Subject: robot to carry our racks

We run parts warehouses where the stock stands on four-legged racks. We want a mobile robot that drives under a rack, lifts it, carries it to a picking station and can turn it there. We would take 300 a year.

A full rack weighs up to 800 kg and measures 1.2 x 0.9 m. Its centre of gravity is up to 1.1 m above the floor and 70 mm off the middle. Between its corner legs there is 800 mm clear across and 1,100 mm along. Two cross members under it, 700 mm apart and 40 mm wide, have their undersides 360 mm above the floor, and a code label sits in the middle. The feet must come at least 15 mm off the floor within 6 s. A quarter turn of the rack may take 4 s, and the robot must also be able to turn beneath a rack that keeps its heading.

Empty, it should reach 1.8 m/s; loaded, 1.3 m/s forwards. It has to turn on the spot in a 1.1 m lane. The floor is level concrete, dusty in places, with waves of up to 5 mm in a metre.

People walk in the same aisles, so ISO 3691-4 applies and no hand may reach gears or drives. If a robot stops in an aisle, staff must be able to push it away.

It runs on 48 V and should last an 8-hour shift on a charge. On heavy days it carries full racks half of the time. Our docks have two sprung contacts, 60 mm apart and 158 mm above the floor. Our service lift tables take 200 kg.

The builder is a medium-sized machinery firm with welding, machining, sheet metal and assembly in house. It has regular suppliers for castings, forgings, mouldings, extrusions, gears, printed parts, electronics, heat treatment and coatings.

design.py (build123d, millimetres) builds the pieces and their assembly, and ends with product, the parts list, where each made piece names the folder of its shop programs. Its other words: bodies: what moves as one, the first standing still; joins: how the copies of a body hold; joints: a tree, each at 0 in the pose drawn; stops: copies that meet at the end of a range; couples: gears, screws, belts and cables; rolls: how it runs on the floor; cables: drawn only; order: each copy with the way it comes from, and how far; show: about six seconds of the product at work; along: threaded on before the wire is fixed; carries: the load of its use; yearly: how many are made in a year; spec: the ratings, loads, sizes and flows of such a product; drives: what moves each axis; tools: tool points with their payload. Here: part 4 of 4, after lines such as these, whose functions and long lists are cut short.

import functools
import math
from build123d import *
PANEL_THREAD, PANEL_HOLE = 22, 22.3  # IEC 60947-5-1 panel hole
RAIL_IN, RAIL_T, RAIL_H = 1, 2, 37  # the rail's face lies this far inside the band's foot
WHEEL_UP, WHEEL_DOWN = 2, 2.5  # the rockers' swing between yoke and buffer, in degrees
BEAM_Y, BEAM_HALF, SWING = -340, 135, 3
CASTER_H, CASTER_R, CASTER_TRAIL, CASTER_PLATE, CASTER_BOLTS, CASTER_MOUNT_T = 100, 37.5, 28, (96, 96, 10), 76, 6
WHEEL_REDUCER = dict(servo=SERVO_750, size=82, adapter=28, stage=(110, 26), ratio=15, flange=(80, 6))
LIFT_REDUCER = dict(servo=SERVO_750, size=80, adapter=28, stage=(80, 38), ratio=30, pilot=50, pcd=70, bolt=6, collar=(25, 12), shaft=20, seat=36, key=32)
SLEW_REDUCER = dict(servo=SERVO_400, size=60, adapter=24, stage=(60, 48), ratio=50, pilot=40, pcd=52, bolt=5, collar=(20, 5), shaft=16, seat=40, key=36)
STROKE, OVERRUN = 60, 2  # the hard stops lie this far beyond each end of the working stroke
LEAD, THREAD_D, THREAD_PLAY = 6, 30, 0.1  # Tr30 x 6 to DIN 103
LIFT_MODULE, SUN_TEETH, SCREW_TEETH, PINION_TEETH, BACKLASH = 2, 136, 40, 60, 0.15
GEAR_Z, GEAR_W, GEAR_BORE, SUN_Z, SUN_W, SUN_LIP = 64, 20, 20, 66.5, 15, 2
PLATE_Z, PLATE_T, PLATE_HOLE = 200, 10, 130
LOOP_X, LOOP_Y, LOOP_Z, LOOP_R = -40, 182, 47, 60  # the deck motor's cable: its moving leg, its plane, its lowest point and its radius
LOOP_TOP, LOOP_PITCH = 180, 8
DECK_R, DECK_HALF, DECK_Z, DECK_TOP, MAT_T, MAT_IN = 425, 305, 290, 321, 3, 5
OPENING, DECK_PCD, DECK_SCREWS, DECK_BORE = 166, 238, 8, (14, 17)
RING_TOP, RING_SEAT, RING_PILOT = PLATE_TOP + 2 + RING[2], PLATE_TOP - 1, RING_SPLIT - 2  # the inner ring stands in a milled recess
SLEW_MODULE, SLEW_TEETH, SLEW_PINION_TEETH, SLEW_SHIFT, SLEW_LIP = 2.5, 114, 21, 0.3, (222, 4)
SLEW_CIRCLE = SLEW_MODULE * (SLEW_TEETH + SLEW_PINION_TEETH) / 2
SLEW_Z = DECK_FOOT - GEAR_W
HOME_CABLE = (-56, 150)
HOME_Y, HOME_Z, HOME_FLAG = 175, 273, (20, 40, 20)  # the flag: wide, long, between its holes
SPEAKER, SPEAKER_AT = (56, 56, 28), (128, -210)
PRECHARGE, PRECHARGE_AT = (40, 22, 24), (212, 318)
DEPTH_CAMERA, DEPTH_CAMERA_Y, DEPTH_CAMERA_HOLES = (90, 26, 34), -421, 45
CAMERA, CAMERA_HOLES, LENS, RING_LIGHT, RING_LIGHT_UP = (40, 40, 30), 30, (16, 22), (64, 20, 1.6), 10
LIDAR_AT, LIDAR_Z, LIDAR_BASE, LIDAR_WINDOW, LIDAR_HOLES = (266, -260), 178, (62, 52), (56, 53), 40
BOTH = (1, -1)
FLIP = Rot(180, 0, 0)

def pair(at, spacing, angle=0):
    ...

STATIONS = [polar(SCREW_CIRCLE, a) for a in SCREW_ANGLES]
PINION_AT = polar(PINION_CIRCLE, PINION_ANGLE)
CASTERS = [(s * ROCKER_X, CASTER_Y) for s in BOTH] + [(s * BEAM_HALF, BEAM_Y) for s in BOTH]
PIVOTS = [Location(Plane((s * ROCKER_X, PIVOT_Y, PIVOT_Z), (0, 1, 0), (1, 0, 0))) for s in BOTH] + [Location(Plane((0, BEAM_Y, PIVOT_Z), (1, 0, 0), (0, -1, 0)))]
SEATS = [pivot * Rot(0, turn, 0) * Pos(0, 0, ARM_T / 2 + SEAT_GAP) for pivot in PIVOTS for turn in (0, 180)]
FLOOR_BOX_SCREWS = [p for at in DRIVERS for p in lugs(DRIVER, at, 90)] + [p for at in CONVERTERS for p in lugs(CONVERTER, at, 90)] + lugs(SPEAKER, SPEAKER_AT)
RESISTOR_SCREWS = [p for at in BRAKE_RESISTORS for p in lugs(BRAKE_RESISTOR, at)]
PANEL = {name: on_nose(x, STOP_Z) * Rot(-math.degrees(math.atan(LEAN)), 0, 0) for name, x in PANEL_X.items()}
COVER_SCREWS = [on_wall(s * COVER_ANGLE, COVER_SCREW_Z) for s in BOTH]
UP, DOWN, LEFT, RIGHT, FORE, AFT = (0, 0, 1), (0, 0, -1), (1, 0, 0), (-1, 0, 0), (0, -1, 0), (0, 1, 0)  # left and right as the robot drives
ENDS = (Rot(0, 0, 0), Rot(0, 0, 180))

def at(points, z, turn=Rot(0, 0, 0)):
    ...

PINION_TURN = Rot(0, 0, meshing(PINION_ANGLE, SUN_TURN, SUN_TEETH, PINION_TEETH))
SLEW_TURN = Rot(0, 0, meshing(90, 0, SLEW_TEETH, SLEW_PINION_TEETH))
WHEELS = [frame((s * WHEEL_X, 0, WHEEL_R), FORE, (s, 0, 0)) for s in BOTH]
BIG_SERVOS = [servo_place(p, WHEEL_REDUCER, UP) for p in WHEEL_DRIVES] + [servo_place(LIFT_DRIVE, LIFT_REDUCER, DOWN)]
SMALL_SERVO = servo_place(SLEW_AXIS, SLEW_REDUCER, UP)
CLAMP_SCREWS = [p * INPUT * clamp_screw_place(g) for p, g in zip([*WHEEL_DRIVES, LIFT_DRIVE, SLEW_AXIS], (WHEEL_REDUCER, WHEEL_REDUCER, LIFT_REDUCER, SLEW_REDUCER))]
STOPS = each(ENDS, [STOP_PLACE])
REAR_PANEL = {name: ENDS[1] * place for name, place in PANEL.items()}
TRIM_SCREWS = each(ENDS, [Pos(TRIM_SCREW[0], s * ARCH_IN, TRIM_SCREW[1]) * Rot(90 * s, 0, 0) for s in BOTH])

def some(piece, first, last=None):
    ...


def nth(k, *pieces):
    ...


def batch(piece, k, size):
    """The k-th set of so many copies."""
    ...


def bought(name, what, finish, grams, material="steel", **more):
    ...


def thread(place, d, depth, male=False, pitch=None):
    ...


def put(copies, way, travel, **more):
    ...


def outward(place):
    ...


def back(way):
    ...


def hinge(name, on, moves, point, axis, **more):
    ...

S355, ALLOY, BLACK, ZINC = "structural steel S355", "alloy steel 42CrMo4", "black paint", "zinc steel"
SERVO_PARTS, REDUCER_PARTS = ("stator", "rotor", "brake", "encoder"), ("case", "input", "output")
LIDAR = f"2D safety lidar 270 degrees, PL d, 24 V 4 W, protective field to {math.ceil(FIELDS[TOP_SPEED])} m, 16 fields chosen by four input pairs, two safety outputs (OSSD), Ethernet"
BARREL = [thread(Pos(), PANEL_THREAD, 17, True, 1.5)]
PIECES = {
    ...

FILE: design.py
    **bought("Antenna", "wireless LAN stub antenna 2.4 and 5 GHz with M5 stud", "black plastic", 12, "plastic", threads=[thread(Pos(), 5, 5, True)]),
    **bought("Lidar base", LIDAR, "#17171a paint", 230, "aluminium", threads=[thread(p, 4, 10) for p in at(pair((0, 0), LIDAR_HOLES, 90), 0, FLIP)]),
    **bought("Lidar window", LIDAR, "#4d1620 plastic", 70, "PC"), **bought("Lidar lamp", LIDAR, "#b8f0c8 plastic", 1, "PC"),
    **bought("Depth camera", "stereo depth camera, USB 5 V 3 W", "#202024 paint", 110, "aluminium", threads=[thread(p, 4, 8) for p in at(pair((0, 0), DEPTH_CAMERA_HOLES), 0, FLIP)]),
    **bought("Code camera", "code-reading camera with lens, USB 5 V 2 W", BLACK, 85, "aluminium", threads=[thread(p, 3, 8) for p in at(pair((0, 0), CAMERA_HOLES), 0)]),
    **bought("Inertial unit", "six-axis inertial sensor unit 5 V", "#b03020 paint", 18, "aluminium"), **bought("Proximity switch", "inductive proximity switch 24 V, 8 mm range", "#d98a1e plastic", 15, "plastic"),
    **bought("Safety switch", "inductive safety switch 24 V, PL d, 8 mm range, two safety outputs (OSSD)", "yellow plastic", 15, "plastic"),
    **bought("Bumper", "pressure-sensitive safety edge 36 x 9, 8k2, self-adhesive, made to length", "#1d1d20 rubber", 290, "rubber EPDM"),
    **bought("LED tape", "bendable RGB COB LED tape 4 wide, 24 V 5 W with its resistors, self-adhesive", "white plastic", 14, "plastic", flexible=True),
    **bought("Stop button", "emergency stop button 22 mm, two break contacts, 24 V", "#c8323c plastic", 35, "plastic", threads=BARREL),
    **{k: v for name in ("Power button", "Reset button", "Release button") for k, v in bought(name, "push button 22 mm, 48 V 1 A", "steel", 30, "stainless steel 304", threads=BARREL).items()},
    **bought("Service port", "RJ45 panel socket 22 mm with dust cap and moulded lead", "black plastic", 20, "plastic", threads=BARREL),
    **bought("Panel nut", "panel nut M22 x 1.5", "black plastic", 2, "plastic", threads=[thread(Pos(), PANEL_THREAD, 6, pitch=1.5)]),
}

SIDES, SIDE_WAYS = ("left", "right"), (LEFT, RIGHT)
CARRIERS = ("left rocker", "right rocker", "beam", "beam")
BODIES = {"chassis": ["Floor plate-1"],
          "beam": ["Caster beam-1", "Pivot pin-3", *batch("Pivot bearing inner", 3, 2), *some("Caster plate", 3, 4), *some("Caster mount", 3, 4), *some("Caster screw", 9, 16)],
          "lift rotor": ["Servo rotor-3", "Lift reducer input-1", "Clamp screw-3"], "lift pinion": ["Lift reducer output-1", "Lift pinion-1", "Lift pinion key-1", *nth(5, "End washer", "End screw")],
          "sun gear": ["Sun gear-1", "Sun bearing outer-1"],
          "lift": [*nth(1, "Lift plate", "Lift flag", "Gear lid", "Slewing ring inner", "Slew reducer case", "Slew servo stator", "Slew servo brake", "Slew servo encoder"), *some("Lift nut", 1, 4),
                   *some("Nut screw", 1, 16), *some("Guide bush", 1, 2), *some("Bush screw", 1, 8), *some("Flag screw", 1, 4), "Proximity switch-2", *some("Sensor screw", 5, 6), *some("Ring screw", 1, 8), *some("Slew drive screw", 1, 8),
                   *some("Lift skirt", 1, 2), *some("Lid spacer", 1, 4), *some("Lid screw", 1, 4), *some("Switch spacer", 1, 2), *some("Grommet", 2, 3),
                   "Tie plate-1", "Camera window-1", *some("Window spacer", 1, 4), *some("Window screw", 1, 4), *some("Grease nipple", 1, 4)],
          "slew rotor": ["Slew servo rotor-1", "Slew reducer input-1", "Clamp screw-4"], "slew pinion": nth(1, "Slew reducer output", "Slew pinion", "Pinion key", "Pinion washer", "Pinion screw"),
          "deck": [*nth(1, "Deck", "Deck mat", "Slew gear", "Slewing ring outer", "Home flag"), *some("Deck screw", 1, DECK_SCREWS), *some("Home flag screw", 1, 2)]}
JOINTS = [{"name": "lift", "type": "slide", "on": "chassis", "moves": "lift", "at": (0, 0, PLATE_Z), "axis": UP, "range": [-OVERRUN, STROKE + OVERRUN]},
          hinge("deck", "lift", "deck", (0, 0, RING_TOP), UP), hinge("slew pinion", "lift", "slew pinion", (0, SLEW_CIRCLE, SLEW_Z), UP), hinge("slew rotor", "lift", "slew rotor", SMALL_SERVO.position, LEFT),
          hinge("sun gear", "chassis", "sun gear", (0, 0, SUN_Z), UP), hinge("lift pinion", "chassis", "lift pinion", (*PINION_AT, GEAR_Z), UP), hinge("lift rotor", "chassis", "lift rotor", BIG_SERVOS[2].position, LEFT),
          hinge("beam", "chassis", "beam", PIVOTS[2].position, AFT, range=[-SWING, SWING])]
COUPLES = [{"follows": "screw 1", "drive": "lift", "ratio": -360 / LEAD, "between": ["Lift screw-1", "Lift nut-1"]},
           {"follows": "sun gear", "drive": "screw 1", "ratio": -SCREW_TEETH / SUN_TEETH, "between": ["Sun gear-1", "Screw gear-1"]},
           *[{"follows": f"screw {k}", "drive": "sun gear", "ratio": -SUN_TEETH / SCREW_TEETH, "between": [f"Screw gear-{k}", "Sun gear-1"]} for k in (2, 3, 4)],
           {"follows": "lift pinion", "drive": "sun gear", "ratio": -SUN_TEETH / PINION_TEETH, "between": ["Lift pinion-1", "Sun gear-1"]},
           {"follows": "lift rotor", "drive": "lift pinion", "ratio": LIFT_REDUCER["ratio"], "between": ["Lift reducer input-1", "Lift reducer output-1"], "unit": True},
           {"follows": "slew pinion", "drive": "deck", "ratio": -SLEW_TEETH / SLEW_PINION_TEETH, "between": ["Slew pinion-1", "Slew gear-1"]},
           {"follows": "slew rotor", "drive": "slew pinion", "ratio": -SLEW_REDUCER["ratio"], "between": ["Slew reducer input-1", "Slew reducer output-1"], "unit": True}]
HARD_STOPS = [{"joint": "lift", "at": -OVERRUN, "between": ["Guide bush-1", "Guide post-1"]}, {"joint": "lift", "at": STROKE + OVERRUN, "between": ["Guide bush-1", "Stop cap-1"]},
              *[{"joint": "beam", "at": s * SWING, "between": ["Caster beam-1", "Floor plate-1"]} for s in BOTH]]
JOINS = [*[[part, "Floor plate-1", "weld"] for part in some("Side web", 1, 2) + some("Cross web", 1, 2) + some("Bumper rail", 1, 2) + some("Cover bracket", 1, 4) + some("Band stay", 1, 4)],  # MIG fillets, stitched, and left out beside the pads
         *[[side, cross, "weld"] for side in some("Side web", 1, 2) for cross in some("Cross web", 1, 2)],
         *[[rib, part, "weld"] for rib in ("Pivot rib-1", "Front rib-1") for part in ("Floor plate-1", *some("Side web", 1, 2))],  # full seams
         ["Lift skirt-1", "Lift skirt-2", "weld"],  # TIG butt seams over the whole height, front and rear, ground flush outside: the skirt bends with the lift plate, as its web
         ["Caster plate-3", "Caster beam-1", "weld"], ["Caster plate-4", "Caster beam-1", "weld"], ["Pivot pin-3", "Caster beam-1", "press"],
         *[[f"Pivot bearing outer-{k}", f"Pivot seat-{k}", "press"] for k in range(1, 7)], *[[f"Pivot bearing inner-{k}", f"Pivot pin-{(k + 1) // 2}", "press"] for k in range(1, 7)],
         ["Sun bearing outer-1", "Sun gear-1", "press"], ["Servo rotor-3", "Lift reducer input-1", "clamp"], ["Slew servo rotor-1", "Slew reducer input-1", "clamp"],
         *[[dowel, "Floor plate-1", "press"] for dowel in some("Dowel", 1, 6)], ["Deck mat-1", "Deck-1", "glue"], ["Label-1", "Top cover-1", "glue"], ["Battery pad-1", "Battery strap-1", "glue"], ["Battery pad-2", "Battery strap-1", "glue"],
         *[[f"Grommet-{k}", wall, "press"] for k, wall in enumerate(("Camera plate-2", "Lift plate-1", "Gear lid-1"), 1)]]
NOSES = ("Nose-1", "Rear nose-1")
for k, side in enumerate(SIDES, 1):
    rocker, wheel, rotor = f"{side} rocker", f"{side} wheel", f"{side} rotor"
    BODIES[rocker] = [*nth(k, "Rocker arm", "Reducer plate", "Caster plate", "Caster mount", "Pivot pin", "Wheel reducer case", "Servo stator", "Servo brake", "Servo encoder"),
                      *batch("Pivot bearing inner", k, 2), *batch("Caster screw", k, 4), *batch("Reducer screw", k, 4), *batch("Servo screw", k, 4), *batch("Dowel", k + 3, 2)]
    BODIES[wheel] = [*nth(k, "Wheel reducer output", "Wheel hub", "Tread", "Hub cap"), *batch("Wheel screw", k, 6), *batch("Hub cap screw", k, 6)]
    BODIES[rotor] = nth(k, "Servo rotor", "Wheel reducer input", "Clamp screw")
    JOINTS += [hinge(rocker, "chassis", rocker, PIVOTS[k - 1].position, LEFT, range=[-WHEEL_UP, WHEEL_DOWN]), hinge(wheel, rocker, wheel, WHEELS[k - 1].position, LEFT),
               hinge(rotor, rocker, rotor, BIG_SERVOS[k - 1].position, AFT)]
    COUPLES.append({"follows": rotor, "drive": wheel, "ratio": BOTH[k - 1] * WHEEL_REDUCER["ratio"], "between": nth(k, "Wheel reducer input", "Wheel reducer output"), "unit": True})
    HARD_STOPS += [{"joint": rocker, "at": WHEEL_DOWN, "between": nth(k, "Rocker arm", "Rocker buffer")}, {"joint": rocker, "at": -WHEEL_UP, "between": nth(k, "Rocker arm", "Rocker stop")}]
    JOINS += [[*nth(k, a, b), how] for a, b, how in (
        ("Reducer plate", "Rocker arm", "weld"), ("Caster plate", "Rocker arm", "weld"), ("Pivot pin", "Rocker arm", "press"), ("Servo rotor", "Wheel reducer input", "clamp"), ("Tread", "Wheel hub", "overmould"), ("Crown bush", "Wheel guard", "weld"),
        ("Rail grommet", "Bumper rail", "press"), ("Bumper", "Bumper rail", "glue"), ("Guide post", "Post foot", "press"))]
    JOINS += [[light, NOSES[k - 1], "glue"] for light in nth(k, "LED tape", "Light strip", "Left corner light", "Right corner light")]
    JOINS += [[f"Lift skirt-{k}", "Lift plate-1", "weld"], [f"Rocker buffer-{k}", "Floor plate-1", "glue"], *[[dowel, f"Reducer plate-{k}", "press"] for dowel in batch("Dowel", k + 3, 2)]]
for k, (x, y) in enumerate(CASTERS, 1):
    BODIES[f"caster {k}"], BODIES[f"caster wheels {k}"] = nth(k, "Caster fork"), nth(k, "Caster wheels")
    JOINTS += [hinge(f"swivel {k}", CARRIERS[k - 1], f"caster {k}", (x, y, CASTER_H), UP), hinge(f"caster wheels {k}", f"caster {k}", f"caster wheels {k}", (x, y + CASTER_TRAIL, CASTER_R), LEFT)]
for k, station in enumerate(STATIONS, 1):
    BODIES[f"screw {k}"] = nth(k, "Lift screw", "Screw gear", "Gear key", "End washer", "End screw", "Screw bearing inner", "Thrust bearing race")
    JOINTS.append(hinge(f"screw {k}", "chassis", f"screw {k}", (*station, GEAR_Z), UP))
    JOINS.append([*nth(k, "Screw bearing outer", "Screw seat"), "press"])


def group(name, first, *steps):
    return {"group": name, "steps": [{"put": first}, *steps]}


def gearmotor(name, reducer, k, servo, n, screws, clamp, way):
    return group(name, nth(k, *[f"{reducer} {part}" for part in REDUCER_PARTS]), put(nth(n, *[f"{servo} {part}" for part in SERVO_PARTS]), way, 45), put(screws, way, 25),
                 put(some("Clamp screw", clamp), outward(CLAMP_SCREWS[clamp - 1]), 60))


def seat_groups(pivot):
    return [group(f"seat {k}", nth(k, "Pivot seat"), put(nth(k, "Pivot bearing outer", "Pivot bearing inner"), back(outward(SEATS[k - 1])), 25)) for k in (2 * pivot - 1, 2 * pivot)]


def on_pivot(pivot):
    return [put([f"@seat {k}"], outward(SEATS[k - 1]), 25) for k in (2 * pivot - 1, 2 * pivot)]


def caster_steps(k):
    return [put(nth(k, "Caster mount", "Caster fork", "Caster wheels"), DOWN, 60), put(batch("Caster screw", k, 4), DOWN, 20)]


def rocker_steps(k, way):
    return [gearmotor(f"wheel drive {k}", "Wheel reducer", k, "Servo", k, batch("Servo screw", k, 4), k, FORE), *seat_groups(k),
            group(f"wheel {k}", nth(k, "Wheel hub"), {"put": nth(k, "Tread"), "in_place": "poured"}),
            group(f"rocker {k}", nth(k, "Rocker arm"), put(nth(k, "Reducer plate"), DOWN, 110), put(nth(k, "Caster plate"), AFT, 100), put(batch("Dowel", k + 3, 2), UP, 20),
                  put(nth(k, "Pivot pin"), LEFT, 55), *on_pivot(k), *caster_steps(k),
                  put([f"@wheel drive {k}"], DOWN, 100), put(batch("Reducer screw", k, 4), UP, 30), put([f"@wheel {k}"], way, 45), put(batch("Wheel screw", k, 6), way, 35),
                  put(nth(k, "Hub cap"), way, 15), put(batch("Hub cap screw", k, 6), way, 15)),
            {"put": [f"@rocker {k}"], "path": [(0, 0, 10), (4 * way[0], 0, 0), (0, 0, 50), (0, -20, 0), (0, 0, 240)]}, put(batch("Seat screw", k, 4), UP, 30), put(nth(k, "Rocker stop"), UP, 150), put(batch("Rocker stop screw", k, 2), UP, 30)]


def spindle_steps(k, station):
    """The nut is run to a height gauge, its nipple outward, and the gear goes in at the nearest tooth: the four nuts stand level within 0.08."""
    out = LEFT if station[0] > 0 else RIGHT
    return [group(f"nut {k}", nth(k, "Lift nut"), put(nth(k, "Grease nipple"), out, 8)),
            group(f"spindle {k}", nth(k, "Lift screw"), put(nth(k, "Gear key"), out, 8), put(nth(k, "Screw gear"), DOWN, 50), put([f"@nut {k}"], UP, 102, lead=LEAD, at=(*station, PLATE_Z))),
            put([f"@spindle {k}"], UP, 250), put(nth(k, "End washer"), DOWN, 12), put(nth(k, "End screw"), DOWN, 20)]


def camera_group(k, way, *more):
    return group(f"camera {k}", nth(k, "Camera plate"), *more, put(nth(k, "Code camera"), back(way), 30), put(batch("Light spacer", k, 2), way, 15), put(nth(k, "Ring light"), way, 20), put(batch("Board screw", k, 2), way, 10))


def end_steps(k, way, panel=()):
    stop = outward(STOPS[k - 1])
    units = [step for n, name in enumerate(panel, 3) for step in (put(nth(1, name), outward(REAR_PANEL[name]), 50), put(nth(n, "Panel nut"), back(outward(REAR_PANEL[name])), 40))]
    return [group(f"nose {k}", [NOSES[k - 1]], put(nth(k, "LED tape"), way, 30), put(nth(k, "Left corner light", "Right corner light"), way, 30), put(nth(k, "Light strip"), way, 30),
                  put(nth(k, "Stop surround"), stop, 15), put(nth(k, "Stop button"), stop, 50), put(nth(k, "Panel nut"), back(stop), 40), *units),
            put(nth(k, "Bumper"), way, 360), put([f"@nose {k}"], way, 230), put(nth(k, "Band"), way, 440),
            *[put(some("Band screw", 2 * k - 1 + n), outward(ENDS[k - 1] * place), 15) for n, place in enumerate(COVER_SCREWS)]]


ORDER = [
    {"put": ["Floor plate-1"]}, put(["Pivot rib-1", "Front rib-1"], UP, 20), put(some("Side web", 1, 2), UP, 60), put(some("Cross web", 1, 2), UP, 120), put(some("Bumper rail", 1, 2), UP, 20), put(some("Cover bracket", 1, 4), UP, 50),
    put(some("Band stay", 1, 4), UP, 50), put(["Rail grommet-1"], LEFT, 8), put(["Rail grommet-2"], RIGHT, 8), put(nth(1, "Safety switch", "Proximity switch"), RIGHT, 15), put(some("Sensor screw", 1, 4), RIGHT, 15),
    put(some("Dowel", 1, 6) + some("Rocker buffer", 1, 2), UP, 20),
    put(["Centre hub-1"], UP, 20), put(some("Hub screw", 1, 4), UP, 25),
    group("sun", ["Sun gear-1"], put(nth(1, "Sun bearing outer", "Sun bearing inner"), DOWN, 25)), put(["@sun"], UP, 80), put(["Bearing retainer-1"], UP, 15),
    *[step for k in range(1, 5) for step in (
        group(f"station {k}", nth(k, "Screw seat"), put(nth(k, "Screw bearing outer", "Screw bearing inner"), DOWN, 25), put(nth(k, "Thrust bearing seat", "Thrust bearing race"), UP, 15)),
        put([f"@station {k}"], UP, 100), put(batch("Station screw", k, 4), UP, 25))],
    *[step for k in (1, 2) for step in (group(f"post {k}", nth(k, "Post foot"), put(nth(k, "Guide post"), UP, 55)), put([f"@post {k}"], UP, 160))],
    put(some("Post foot screw", 1, 8), UP, 25), put(some("Post washer", 1, 2), DOWN, 10), put(some("Post screw", 1, 2), DOWN, 24),
    put(some("Servo driver", 1, 4) + nth(1, "Converter 24 V", "Converter 12 V", "Speaker"), UP, 100), put(some("Floor box screw", 1, len(FLOOR_BOX_SCREWS)), UP, 15),
    *[step for k, station in enumerate(STATIONS, 1) for step in spindle_steps(k, station)],
    gearmotor("lift gearmotor", "Lift reducer", 1, "Servo", 3, batch("Servo screw", 3, 4), 3, LEFT),
    group("lift drive", ["Motor mount-1"], put(["@lift gearmotor"], UP, 45), put(some("Lift reducer screw", 1, 4), DOWN, 20), put(["Lift pinion key-1"], tuple(Plane(PINION_TURN).x_dir), 8),
          put(["Lift pinion-1"], DOWN, 50), put(["End washer-5"], DOWN, 30), put(["End screw-5"], DOWN, 30)),
    put(["@lift drive"], UP, 250), put(some("Mount screw", 1, 4), DOWN, 20),
    put(some("Lower tower spacer", 1, 4), UP, 15), camera_group(1, DOWN, put(["Inertial unit-1"], UP, 15), put(some("Inertial unit screw", 1, 2), UP, 15)), put(["@camera 1"], UP, 40), put(some("Upper tower spacer", 1, 4), UP, 15),
    camera_group(2, UP, put(["Grommet-1"], UP, 8)), put(["@camera 2"], UP, 45), put(some("Tower screw", 1, 4), UP, 15),
    gearmotor("slew gearmotor", "Slew reducer", 1, "Slew servo", 1, some("Slew drive screw", 5, 8), 4, LEFT),
    group("lift unit", ["Lift plate-1"], put(["Lift skirt-1"], LEFT, 200), put(["Lift skirt-2"], RIGHT, 200), put(["Grommet-2"], UP, 8),
          put(some("Guide bush", 1, 2), DOWN, 50), put(some("Bush screw", 1, 8), UP, 25), put(["Lift flag-1", "Tie plate-1"], DOWN, 20), put(some("Flag screw", 1, 4), DOWN, 15),
          put(["@slew gearmotor"], DOWN, 100), put(some("Slew drive screw", 1, 4), UP, 25), put(nth(1, "Slewing ring inner", "Slewing ring outer"), UP, 40), put(some("Ring screw", 1, 8), UP, 40),
          put(some("Window spacer", 1, 4), UP, 35), put(["Camera window-1"], UP, 15), put(some("Window screw", 1, 4), UP, 15),
          put(["Pinion key-1"], tuple(Plane(SLEW_TURN).x_dir), 8), put(["Slew pinion-1"], UP, 45), put(["Pinion washer-1"], UP, 10), put(["Pinion screw-1"], UP, 15)),
    # The screws of bushes and nuts are tightened, in that order, after the plate has been run up and down once
    put(["@lift unit"], UP, 250), put(some("Nut screw", 1, 16), UP, 25), put(["Slew gear-1"], UP, 60), put(some("Stop cap", 1, 2), UP, 10), put(some("Stop screw", 1, 2), UP, 30),
    put(some("Lid spacer", 1, 4), UP, 55), put(["Gear lid-1"], UP, 25), put(some("Lid screw", 1, 4) + some("Switch spacer", 1, 2) + ["Grommet-3"], UP, 15), put(["Proximity switch-2"], UP, 15), put(some("Sensor screw", 5, 6), UP, 15),
    *rocker_steps(1, LEFT), *rocker_steps(2, RIGHT), *seat_groups(3),
    group("beam", ["Caster beam-1"], put(["Caster plate-3"], LEFT, 100), put(["Caster plate-4"], RIGHT, 100), put(["Pivot pin-3"], FORE, 55), *on_pivot(3), *caster_steps(3), *caster_steps(4)),
    {"put": ["@beam"], "path": [(0, 0, 15), (0, -30, 0), (0, 0, 190)]}, put(batch("Seat screw", 3, 4), UP, 30),
    put(some("Brake resistor", 1, 2), UP, 60), put(some("Floor box screw", len(FLOOR_BOX_SCREWS) + 1, len(FLOOR_BOX_SCREWS + RESISTOR_SCREWS)), UP, 15),
    *[step for k, way in enumerate(SIDE_WAYS, 1) for step in (
        group(f"arch {k}", nth(k, "Wheel guard"), put(nth(k, "Crown bush"), UP, 10), put(nth(k, "Arch trim"), way, 25), *[put(some("Trim screw", n), outward(TRIM_SCREWS[n - 1]), 12) for n in (2 * k - 1, 2 * k)]),
        {"put": nth(k, "Cable tray"), "path": [(10 * way[0], 0, 0), (0, 0, 120)]}, put(batch("Tray screw", k, 2), way, 12), put([f"@arch {k}"], UP, 200), put(batch("Guard screw", k, 4), UP, 12))],
    *[group(f"lidar {k}", nth(k, "Lidar bracket"), put(nth(k, "Lidar base", "Lidar window", "Lidar lamp"), UP, 15), put(batch("Scanner screw", k, 2), DOWN, 15)) for k in (1, 2)],
    group("front shelf", ["Front shelf-1"], put(nth(1, "Computer", "Safety relay", "Depth camera"), UP, 20), put(some("Scanner screw", 5, 6), DOWN, 15), put(["@lidar 1"], UP, 20), put(some("Shelf box screw", 1, 6), UP, 12),
          put(some("Board spacer", 1, 4), UP, 10), put(["Controller board-1"], UP, 20), put(some("Board screw", 5, 8), UP, 10), put(some("Antenna", 1, 2) + some("Cover pillar", 1, 2), UP, 12)),
    put(["@front shelf"], UP, 160), put(some("Shelf screw", 1, 4), UP, 15),
    group("rear shelf", ["Rear shelf-1"], put(nth(1, "Contactor", "Fuse block", "Precharge unit"), UP, 20), put(some("Shelf box screw", 7, 12), UP, 12), put([f"Cover pillar-{k}" for k in (3, 5, 7)], UP, 12)),
    group("lidar shelf", ["Lidar shelf-1"], put(["@lidar 2"], UP, 20), put(some("Shelf box screw", 13, 14), UP, 12), put([f"Cover pillar-{k}" for k in (4, 6, 8)], UP, 12)),
    put(some("Shelf post", 1, 2), UP, 120), put(["@rear shelf"], UP, 160), put(["@lidar shelf"], UP, 160), put(some("Shelf screw", 5, 8) + some("Shelf post screw", 1, 2), UP, 15), *end_steps(1, FORE),
    group("top cover", ["Top cover-1"], put(["Label-1"], UP, 10)), put(["@top cover"], UP, 100), put(some("Cover screw", 1, 6), UP, 15),
    # The battery is changed by this way too, with the deck and the top cover on
    {"put": ["Battery-1"], "path": [(0, 25, 0), (0, 0, RAIL_H + 3), (0, 260, 0)]},
    group("strap", ["Battery strap-1"], put(some("Battery pad", 1, 2), DOWN, 10)), put(["@strap"], UP, 80), put(some("Strap screw", 1, 2), UP, 15),
    group("charge block", ["Charge block-1"], put(some("Charge contact", 1, 2), AFT, 35), put(some("Cable lug", 1, 2), FORE, 10), put(some("Terminal screw", 1, 2), FORE, 15)),
    group("charge bridge", ["Charge bridge-1"], put(["@charge block"], UP, 20), put(some("Block screw", 1, 2), UP, 40)), put(["@charge bridge"], AFT, 60), put(some("Bridge screw", 1, 2), UP, 15),
    *end_steps(2, AFT, PANEL), put(["Rear cover-1"], AFT, 230), put(some("Cover screw", 7, 10), UP, 15),
    group("deck", ["Deck-1"], put(["Deck mat-1"], UP, 10), put(["Home flag-1"], DOWN, 10), put(some("Home flag screw", 1, 2), DOWN, 15)), put(["@deck"], UP, 60), put(some("Deck screw", 1, DECK_SCREWS), UP, 100),
]


def cable(d, finish, *way):
    """A cable from corner to corner, bent at 3.5 diameters or at a corner's fourth number. A name says which body holds the straight runs from the next corner on."""
    body, points = "chassis", []
    for item in way:
        if isinstance(item, str):
            body = item
        else:
            points.append((body, Vector(item[:3]), item[3] if len(item) > 3 else 3.5 * d))
    ways = [(b[1] - a[1]).normalized() for a, b in zip(points, points[1:])]
    through = [(*points[0][:2], ways[0])]
    for (body, p, radius), a, b in zip(points[1:], ways, ways[1:]):
        reach = radius * math.tan(math.radians(a.get_angle(b)) / 2)
        if (p - a * reach - through[-1][1]).length > 0.1:
            through.append((through[-1][0], p - a * reach, a))
        through.append((body, p + b * reach, b))
    through.append((*points[-1][:2], ways[-1]))
    return {"d": d, "finish": finish, "through": [(body, tuple(p), tuple(way)) for body, p, way in through]}


def loop(k):
    """The k-th lead from outside of the loop that hangs between tie plate and tie post. Its bend rolls up by half of the lift's stroke and keeps its radius."""
    x, z, r = LOOP_X - k * LOOP_PITCH, LOOP_Z + k * LOOP_PITCH, LOOP_R - k * LOOP_PITCH
    return (x, LOOP_Y, LOOP_TOP), "chassis", (x, LOOP_Y, z, r), (x - 2 * r, LOOP_Y, z, r)


RED_WIRE, BLACK_WIRE, MOTOR_LEAD, ENCODER_LEAD, BUS_LEAD, SAFETY_LEAD, LAN_LEAD, SIGNAL_LEAD = (f"{colour} rubber" for colour in ("red", "black", "orange", "green", "#6a3d9a", "yellow", "blue", "grey"))

# Rails, all. The red and black wires at the battery are single cores; every other cable holds both poles.
#   48 V drives: battery, 100 A peak, 16 mm2 > contactor > fuse block, 4 x 30 A, 2 x 4 mm2 > four drivers, 20 A and 60 A peak each.
#     The precharge unit lies across the contactor: 22 ohm into the drivers' 4 mF, 2.5 A at most. The contactor closes only on its link-charged contact, after 0.4 s.
#     Each driver feeds its motor (750 W: 19 A; 400 W: 11 A) and its 24 V brake through one cable, and reads its encoder through another.
#     Above 56 V each wheel driver switches in its brake resistor, so no stop depends on the battery: 2 x 950 W and 5 kJ, against 1.4 kW and 2.1 kJ at the worst.
#     The lift's driver reads the upper switch, the deck's driver the home switch. The brakes of lift and deck take current only while these move.
#   48 V auxiliary: the battery's fused 10 A socket > the two converters. The BMS switches it; the power button gives only its enable signal, 10 mA.
#   48 V charge: the two contacts, 20 A, 6 mm2 > the battery's charge socket, which its BMS opens.
#   24 V, 5 A: converter > safety relay > lidars, deck-down switch, brakes and coils, 2.7 A. The whole stop circuit has this one voltage.
#     Converter > controller board and its fuse > CAN cable to the drivers' logic, ring lights, LED tapes, and 5 V to the inertial unit, 1 A.
#   12 V, 8 A: converter > computer > USB to the three cameras; speaker, antennas, service port. Ethernet brings it the lidars' scans; CAN joins it to the controller.
#   Stop circuit, two channels throughout: both lidars' safety outputs, two buttons and two safety edges > safety relay > a stop lead of its own to each driver.
#     Each lead holds, in screened pairs, quick stop, the two channels of safe torque off and the brake's 24 V; the lift's also repeats the deck-down switch.
#     No stop signal passes computer, board or CAN cable.
#     Stop category 1: the wheel drivers slow down on STOP_RAMP, and the relay watches it on both encoders' second outputs (2.1 m/s: 3 s, 3.2 m; 1.5 m/s: 2.1 s, 1.6 m).
#     At rest, or at once if a wheel leaves the ramp, it drops safe torque off and the brakes, which alone slow the loaded robot at 0.74 m/s2.
#     A lidar's stop leaves the contactor closed. A button or an edge opens it too; the reset button must then be pressed, and the relay checks the mirror contact.
#     The relay alone chooses the lidars' FIELDS, from the wheels' speed and direction and the deck-down switch, and stops the robot if it outruns its field.
#     Deck down: up to TOP_SPEED, fields as wide as the robot. Deck up: up to LOADED_SPEED, CREEP in reverse, fields as wide as the rack, with its four legs cut out.
#     The relay lets the lift move only while the lidars see nobody beside robot or rack.
#     The computer may ask for the narrow field that fits between a rack's legs, granted only up to CREEP, and for the docking field, only up to 0.05 m/s, which the edges back up.
#     With a stop button down, holding the release button makes the relay feed the two wheel brakes alone, so that the robot can be pushed.
# The three leads that ride on the lift are drag-chain cable; their loop bends at 7.5 diameters or more.
# The cables are tied to trays, webs and shelves every 150; the ties are left out
CABLES = [
    cable(7, RED_WIRE, (125, 252, 204), (143, 252, 204), (160, 252, 216), (196, 252, 216), (196, 252, 188)),  # battery + to contactor
    cable(7, BLACK_WIRE, (125, 240, 204), (247, 240, 204), (247, 240, 174)),  # battery - to return bar
    cable(7, RED_WIRE, (196, 276, 188), (196, 276, 216), (247, 276, 216), (247, 276, 174)),  # contactor to fuses
    cable(3, RED_WIRE, (199, 318, 168), (199, 318, 200), (199, 302, 200), (186, 286, 200), (186, 245, 200), (201, 245, 200), (201, 245, 188)),  # contactor's battery side to precharge unit
    cable(3, RED_WIRE, (225, 318, 168), (225, 318, 186), (294, 318, 186), (294, 258, 186), (269, 258, 186), (269, 258, 174)),  # precharge unit to fuses
    cable(7, BLACK_WIRE, (269, 278, 174), (269, 278, 204), (269, 238, 204), (240, 206, 204), (240, -110, 204), (240, -122, 209), (240, -157, 209), (294, -157, 209), (294, -157, 172)),  # fuse to left wheel driver
    cable(7, BLACK_WIRE, (269, 238, 174), (269, 238, 204), (269, 190, 204), (269, 174, 219), (269, -171, 219), (-294, -171, 219), (-294, -171, 172)),  # fuse to right wheel driver
    cable(7, BLACK_WIRE, (247, 298, 174), (247, 298, 209), (310, 298, 209), (310, 199, 209), (310, 199, 172)),  # fuse to lift driver
    cable(7, BLACK_WIRE, (247, 258, 174), (247, 258, 219), (247, 314, 219), (195, 314, 219), (195, 222, 219), (-204, 222, 219), (-204, 298, 219), (-310, 298, 219), (-310, 185, 219), (-310, 185, 172)),  # fuse to deck driver

    cable(6, BLACK_WIRE, (302, -204, 100), (302, -240, 100), (292, -250, 100), (292, -320, 100), (200, -400, 100), (60, -410, 100), (0, -389, 100), (0, -389, 62)),  # left wheel driver to brake resistor
    cable(6, BLACK_WIRE, (-302, -204, 100), (-302, -240, 100), (-292, -250, 100), (-292, -320, 100), (-200, -400, 100), (-60, -428, 100), (0, -428, 100), (0, -428, 62)),  # right wheel driver to brake resistor
    cable(6, RED_WIRE, (30, 397.9, 179), (30, 397.9, 204), (30, 356, 204), (95, 356, 204)),  # charge + to battery
    cable(6, BLACK_WIRE, (-30, 397.9, 179), (-30, 397.9, 204), (-30, 346, 204), (95, 346, 204)),  # charge - to battery
    cable(6, BLACK_WIRE, (-125, 248, 202), (-158, 248, 202), (-171, 248, 195), (-210, 248, 195), (-210, -218, 195), (-210, -218, 165), (-195, -218, 150), (-195, -218, 120), (-195, -264, 120), (-237, -264, 120), (-237, -264, 82)),  # battery to 12 V converter
    cable(6, BLACK_WIRE, (-237, -284, 82), (-237, -284, 123), (237, -284, 123), (237, -284, 82)),  # on to 24 V converter
    cable(5, SIGNAL_LEAD, (237, -304, 82), (237, -304, 129), (54, -304, 129), (54, -246, 129), (54, -246, 183), (54, -286, 183), (54, -286, 149.6)),  # 24 V to controller
    cable(5, SIGNAL_LEAD, (237, -264, 82), (237, -264, 128), (190, -264, 128), (190, -228, 128), (190, -228, 194), (190, -308, 194), (-162, -308, 194), (-162, -308, 152), (-205, -308, 152)),  # 24 V to safety relay
    cable(5, SIGNAL_LEAD, (-237, -304, 82), (-237, -304, 129), (-237, -244, 129), (-159, -244, 129), (-132, -244, 154), (-105, -244, 154), (-105, -292, 154)),  # 12 V to computer
    cable(4, SIGNAL_LEAD, (188.1, 377.2, 155), (179, 358, 153), (179, 358, 222), (179, 230, 222), (-174, 230, 222), (-174, 314, 222), (-174, 334, 202), (-174, 358, 202), (-125, 358, 202)),  # power button to the battery's enable input
    cable(8, MOTOR_LEAD, "left rocker", (235, -181, 150), "chassis", (235, -181, 212), (294, -185, 212), (294, -185, 172)),  # left wheel motor and brake
    cable(5, ENCODER_LEAD, "left rocker", (235, -215, 140), "chassis", (235, -215, 202), (294, -199, 202), (294, -199, 172)),  # left wheel encoder
    cable(8, MOTOR_LEAD, "right rocker", (-235, -181, 150), "chassis", (-235, -181, 212), (-294, -185, 212), (-294, -185, 172)),  # right wheel motor and brake
    cable(5, ENCODER_LEAD, "right rocker", (-235, -215, 140), "chassis", (-235, -215, 202), (-294, -199, 202), (-294, -199, 172)),  # right wheel encoder
    cable(8, MOTOR_LEAD, (139, -192, 124), (139, -192, 84), (139, -250, 84), (139, -250, 156), (204, -250, 156), (204, -174, 156), (204, -174, 219), (204, 194, 219), (246, 194, 219), (258, 199, 219), (294, 199, 219), (294, 199, 172)),  # lift motor and brake
    cable(5, ENCODER_LEAD, (173, -192, 134), (173, -192, 110), (173, -150, 110), (173, -150, 201), (213, -150, 201), (213, 118, 201), (213, 130, 210), (213, 162, 210), (240, 162, 210), (252, 171, 210), (294, 171, 210), (294, 171, 172)),  # lift encoder
    cable(3, SAFETY_LEAD, (181, 80, 50), (181, 102, 50), (181, 102, 160), (212, 102, 160), (212, 102, 184), (212, -236, 184), (-132, -236, 184), (-132, -284, 184), (-132, -284, 152), (-205, -284, 152)),  # deck-down switch to safety relay
    cable(3, SIGNAL_LEAD, (181, 80, 110), (181, 98, 110), (181, 98, 210), (222, 98, 210), (222, 157, 210), (294, 157, 210), (294, 157, 172)),  # upper limit switch
    cable(8, MOTOR_LEAD, "lift", (100, SLEW_CIRCLE, 157), (74, SLEW_CIRCLE, 157), (26, 124, LOOP_TOP), (LOOP_X, 124, LOOP_TOP), *loop(0), (-160, 182, 212), (-294, 185, 212), (-294, 185, 172)),  # deck motor and brake
    cable(5, ENCODER_LEAD, "lift", (146, 152, 156.5), (70, 152, 156.5), (30, 115, LOOP_TOP), (LOOP_X - LOOP_PITCH, 115, LOOP_TOP), *loop(1), (-152, 182, 171), (-152, 171, 183), (-152, 171, 210), (-294, 171, 210), (-294, 171, 172)),  # deck encoder
    cable(3, SIGNAL_LEAD, "lift", (-15, HOME_Y, 278), (-30, HOME_Y, 278), (*HOME_CABLE, 278), (*HOME_CABLE, LOOP_TOP), *loop(2), (-144, 182, 210), (-162, 182, 210), (-180, 199, 210), (-294, 199, 210), (-294, 199, 172)),  # home switch
    cable(4, BUS_LEAD, (54, -358, 149.6), (54, -358, 183), (12, -358, 183), (12, -358, 154), (12, -248, 154), (-17, -248, 154), (-17, -292, 154)),  # CAN from computer to controller
    cable(5, BUS_LEAD, (74, -286, 149.6), (74, -286, 202), (-285, -286, 202), (-285, -254, 202), (-310, -226, 202), (-310, -199, 202), (-310, -199, 172)),  # CAN and 24 V to right wheel driver
    cable(5, BUS_LEAD, (-294, -157, 172), (-294, -157, 219), (-294, -210, 219), (294, -210, 219), (294, -171, 219), (294, -171, 172)),  # on to left wheel driver
    cable(5, BUS_LEAD, (310, -157, 172), (310, -157, 219), (310, 157, 219), (310, 157, 172)),  # on to lift driver
    cable(5, BUS_LEAD, (310, 171, 172), (310, 171, 210), (310, 214, 210), (282, 214, 210), (264, 230, 210), (-141, 230, 210), (-141, 162, 210), (-261, 162, 210), (-270, 157, 210), (-294, 157, 210), (-294, 157, 172)),  # on to deck driver
    cable(4, BUS_LEAD, (-310, 199, 172), (-310, 199, 198), (-310, 294, 198), (-159, 294, 198), (-159, 318, 198), (-159, 326, 202), (-159, 346, 202), (-125, 346, 202)),  # on to the battery's data socket
    cable(5, SAFETY_LEAD, (231, -271, 202), (212, -271, 202), (212, -308, 202), (-219, -308, 202), (-219, -308, 168)),  # front lidar: 24 V, field selection and both safety outputs
    cable(5, SAFETY_LEAD, (-231, 271, 202), (-212, 271, 202), (-212, 271, 166), (-212, 220, 166), (-256, 220, 166), (-256, 220, 202), (-256, -132, 202), (-300, -132, 202), (-300, -212, 202), (-254, -212, 202), (-254, -284, 202), (-254, -284, 168)),  # rear lidar, likewise
    cable(4, SAFETY_LEAD, "left rocker", (220, -215, 140), "chassis", (220, -215, 166), (220, -262, 166), (220, -262, 206), (-192, -262, 206), (-192, -262, 152), (-205, -262, 152)),  # left wheel's speed to safety relay
    cable(4, SAFETY_LEAD, "right rocker", (-250, -215, 140), "chassis", (-250, -215, 182), (-302, -215, 182), (-302, -330, 182), (-271, -330, 182), (-271, -330, 168)),  # right wheel's speed to safety relay
    cable(4, SAFETY_LEAD, (239.9, -349.1, 155.1), (232, -338, 154), (183, -338, 154), (183, -338, 195), (-186, -338, 195), (-195, -330, 195), (-219, -330, 195), (-219, -330, 168)),  # front stop button
    cable(4, SAFETY_LEAD, (-239.9, 349.1, 155.1), (-234, 341, 154), (-234, 302, 154), (-225, 290, 154), (-225, 242, 154), (-225, 242, 195), (-225, -230, 195), (-254, -230, 195), (-254, -262, 195), (-254, -262, 168)),  # rear stop button
    cable(4, SAFETY_LEAD, (-335.1, -232, 56), (-309, -232, 56), (-309, -284, 56), (-309, -284, 192), (-271, -284, 192), (-271, -284, 168)),  # front safety edge
    cable(4, SAFETY_LEAD, (335.1, 232, 56), (309, 232, 56), (309, 232, 120), (318, 232, 129), (318, 232, 219), (318, -218, 219), (-236, -218, 219), (-236, -330, 219), (-236, -330, 168)),  # rear safety edge
    cable(4, SAFETY_LEAD, (-260.5, 328.2, 155), (-251, 320, 154), (-251, 226, 154), (-251, 226, 204), (-251, -118, 204), (-219, -118, 204), (-219, -250, 204), (-219, -262, 195), (-219, -284, 195), (-219, -284, 168)),  # reset button
    cable(4, SAFETY_LEAD, (214.7, 362.7, 155), (205.5, 346, 155), (205.5, 346, 195), (205.5, 304, 195), (210, 290, 195), (210, -230, 195), (33, -230, 195), (33, -284, 195), (-236, -284, 195), (-236, -284, 168)),  # brake release button
    cable(5, SAFETY_LEAD, (-236, -308, 168), (-236, -308, 210), (303, -308, 210), (303, -238, 210), (310, -226, 210), (310, -199, 210), (310, -199, 172)),  # stop lead to left wheel driver
    cable(5, SAFETY_LEAD, (-254, -308, 168), (-254, -308, 210), (-291, -308, 210), (-291, -242, 210), (-310, -222, 210), (-310, -171, 210), (-310, -171, 172)),  # stop lead to right wheel driver
    cable(5, SAFETY_LEAD, (-236, -262, 168), (-236, -262, 213), (228, -262, 213), (228, 126, 213), (294, 126, 213), (294, 185, 213), (294, 185, 172)),  # stop lead to lift driver
    cable(5, SAFETY_LEAD, (-271, -262, 168), (-271, -262, 219), (-315, -262, 219), (-315, 118, 219), (-310, 130, 219), (-310, 157, 219), (-310, 157, 172)),  # stop lead to deck driver
    cable(4, SAFETY_LEAD, (-219, -262, 168), (-219, -262, 192), (-219, -118, 192), (-219, -118, 222), (-219, 210, 222), (218, 210, 222), (218, 262, 222), (218, 262, 188)),  # contactor coil and mirror contact
    cable(3, SAFETY_LEAD, (*PRECHARGE_AT, 168), (*PRECHARGE_AT, 206), (240, 318, 206), (260, 318, 220), (284, 318, 220), (284, -204, 220), (-186, -204, 220), (-186, -204, 190), (-186, -330, 190), (-186, -330, 152), (-205, -330, 152)),  # precharge coil and link-charged contact
    cable(4, SIGNAL_LEAD, (94, -286, 149.6), (94, -286, 210), (-254, -286, 210), (-254, -330, 210), (-254, -330, 168)),  # state of the relay, and requests to it
    cable(5, LAN_LEAD, (231, -249, 202), (192, -249, 202), (180, -242, 202), (165, -242, 202), (138, -242, 176), (-39, -242, 176), (-39, -292, 176)),  # front lidar, Ethernet
    cable(5, LAN_LEAD, (-231, 249, 202), (-192, 249, 202), (-192, 186, 202), (-204, 174, 202), (-204, -198, 202), (-105, -198, 202), (-105, -226, 202), (-105, -254, 176), (-105, -292, 176)),  # rear lidar, Ethernet
    cable(5, LAN_LEAD, (240.3, 346.2, 155), (230.5, 332, 155), (230.5, 332, 195), (226, 290, 195), (226, -150, 195), (226, -150, 154), (183, -150, 154), (183, -238, 154), (-39, -238, 154), (-39, -292, 154)),  # service port
    cable(4, BLACK_WIRE, (22, -408, 160), (22, -322, 160), (22, -306, 176), (22, -248, 176), (-17, -248, 176), (-17, -292, 176)),  # depth camera
    cable(4, BLACK_WIRE, (-20, 0, 146), (-87, 0, 146), (-87, -210, 146), (-87, -222, 154), (-87, -234, 154), (-83, -242, 154), (-83, -292, 154)),  # floor camera
    cable(4, BLACK_WIRE, (-20, 0, 184), (-87, 0, 184), (-87, 0, 154), (-87, -198, 154), (-87, -222, 176), (-87, -234, 176), (-83, -242, 176), (-83, -292, 176)),  # rack camera
    cable(3, SIGNAL_LEAD, (*SPEAKER_AT, 70), (*SPEAKER_AT, 135), (128, -238, 135), (-57, -238, 135), (-57, -238, 153), (-61, -238, 159), (-61, -238, 176), (-61, -292, 176)),  # speaker
    cable(3, BLACK_WIRE, (165, -384, 148), (165, -234, 148), (-123, -234, 148), (-123, -234, 176), (-123, -250, 176), (-127, -258, 176), (-127, -292, 176)),  # left antenna
    cable(3, BLACK_WIRE, (-165, -384, 148), (-165, -278, 148), (-165, -270, 154), (-165, -251, 154), (-127, -251, 154), (-127, -292, 154)),  # right antenna
    cable(4, SIGNAL_LEAD, (0, -48, 130), (0, -190, 130), (114, -190, 130), (114, -254, 130), (114, -254, 179), (114, -286, 179), (114, -286, 149.6)),  # inertial unit
    cable(3, SIGNAL_LEAD, (0, -28, 109.4), (0, -186, 109.4), (27, -186, 109.4), (27, -254, 109.4), (27, -254, 189), (27, -358, 189), (74, -358, 189), (74, -358, 149.6)),  # floor light
    cable(3, SIGNAL_LEAD, (0, 28, 221.6), (0, 44, 221.6), (0, 44, 129), (24, 44, 129), (24, -182, 129), (120, -182, 129), (120, -246, 129), (120, -246, 176), (120, -290, 176), (94, -290, 176), (94, -358, 176), (94, -358, 149.6)),  # rack light
    cable(3, SIGNAL_LEAD, (0, -440.1, 212), (0, -358, 212), (114, -358, 212), (114, -358, 149.6)),  # front LED tape
    cable(3, SIGNAL_LEAD, (0, 440.1, 212), (0, 386, 212), (48, 386, 212), (63, 386, 198), (222, 386, 198), (222, -234, 198), (132, -234, 198), (132, -286, 198), (132, -286, 149.6)),  # rear LED tape
]

product = {
    "name": "Under-ride lifting warehouse robot, 800 kg",
    "yearly": 300,
    "pieces": PIECES,
    "bodies": BODIES,
    "joins": JOINS,
    "joints": JOINTS,
    "stops": HARD_STOPS,
    "couples": COUPLES,
    "drives": [*[{"joint": f"{side} wheel", "by": nth(k, "Servo stator", "Servo rotor"), "rated": 34, "peak": 68, "speed": 1200, "brake": True} for k, side in enumerate(SIDES, 1)],
               {"joint": "lift", "by": nth(3, "Servo stator", "Servo rotor"), "rated": 12000, "peak": 24000, "speed": 15, "brake": True},  # upward; lowering is limited to 4000 N
               {"joint": "deck", "by": nth(1, "Slew servo stator", "Slew servo rotor"), "rated": 190, "peak": 320, "speed": 45, "brake": True}],
    "tools": [{"on": "Deck-1", "at": (0, 0, DECK_TOP + MAT_T), "payload_kg": 800}],
    "rolls": {"along": FORE, "wheels": [[f"{side} wheel", f"Tread-{k}"] for k, side in enumerate(SIDES, 1)] + [[f"caster wheels {k}", f"Caster wheels-{k}"] for k in range(1, 5)]},
    "carries": [{"on": ["Deck-1"], "newtons": 7850}],
    "cables": CABLES,
    "order": ORDER,
    "show": [{"move": {"roll": 400}, "seconds": 1.5}, {"move": {"lift": STROKE}, "seconds": 1.5}, {"move": {"deck": 180}, "seconds": 2}, {"move": {"roll": 0}, "seconds": 1.5}, {"move": {"lift": 0}, "seconds": 1}],
    "spec": {"size": [688, 954, 324], "grams": 150000, "volts": 48, "run_hours": 8},
}
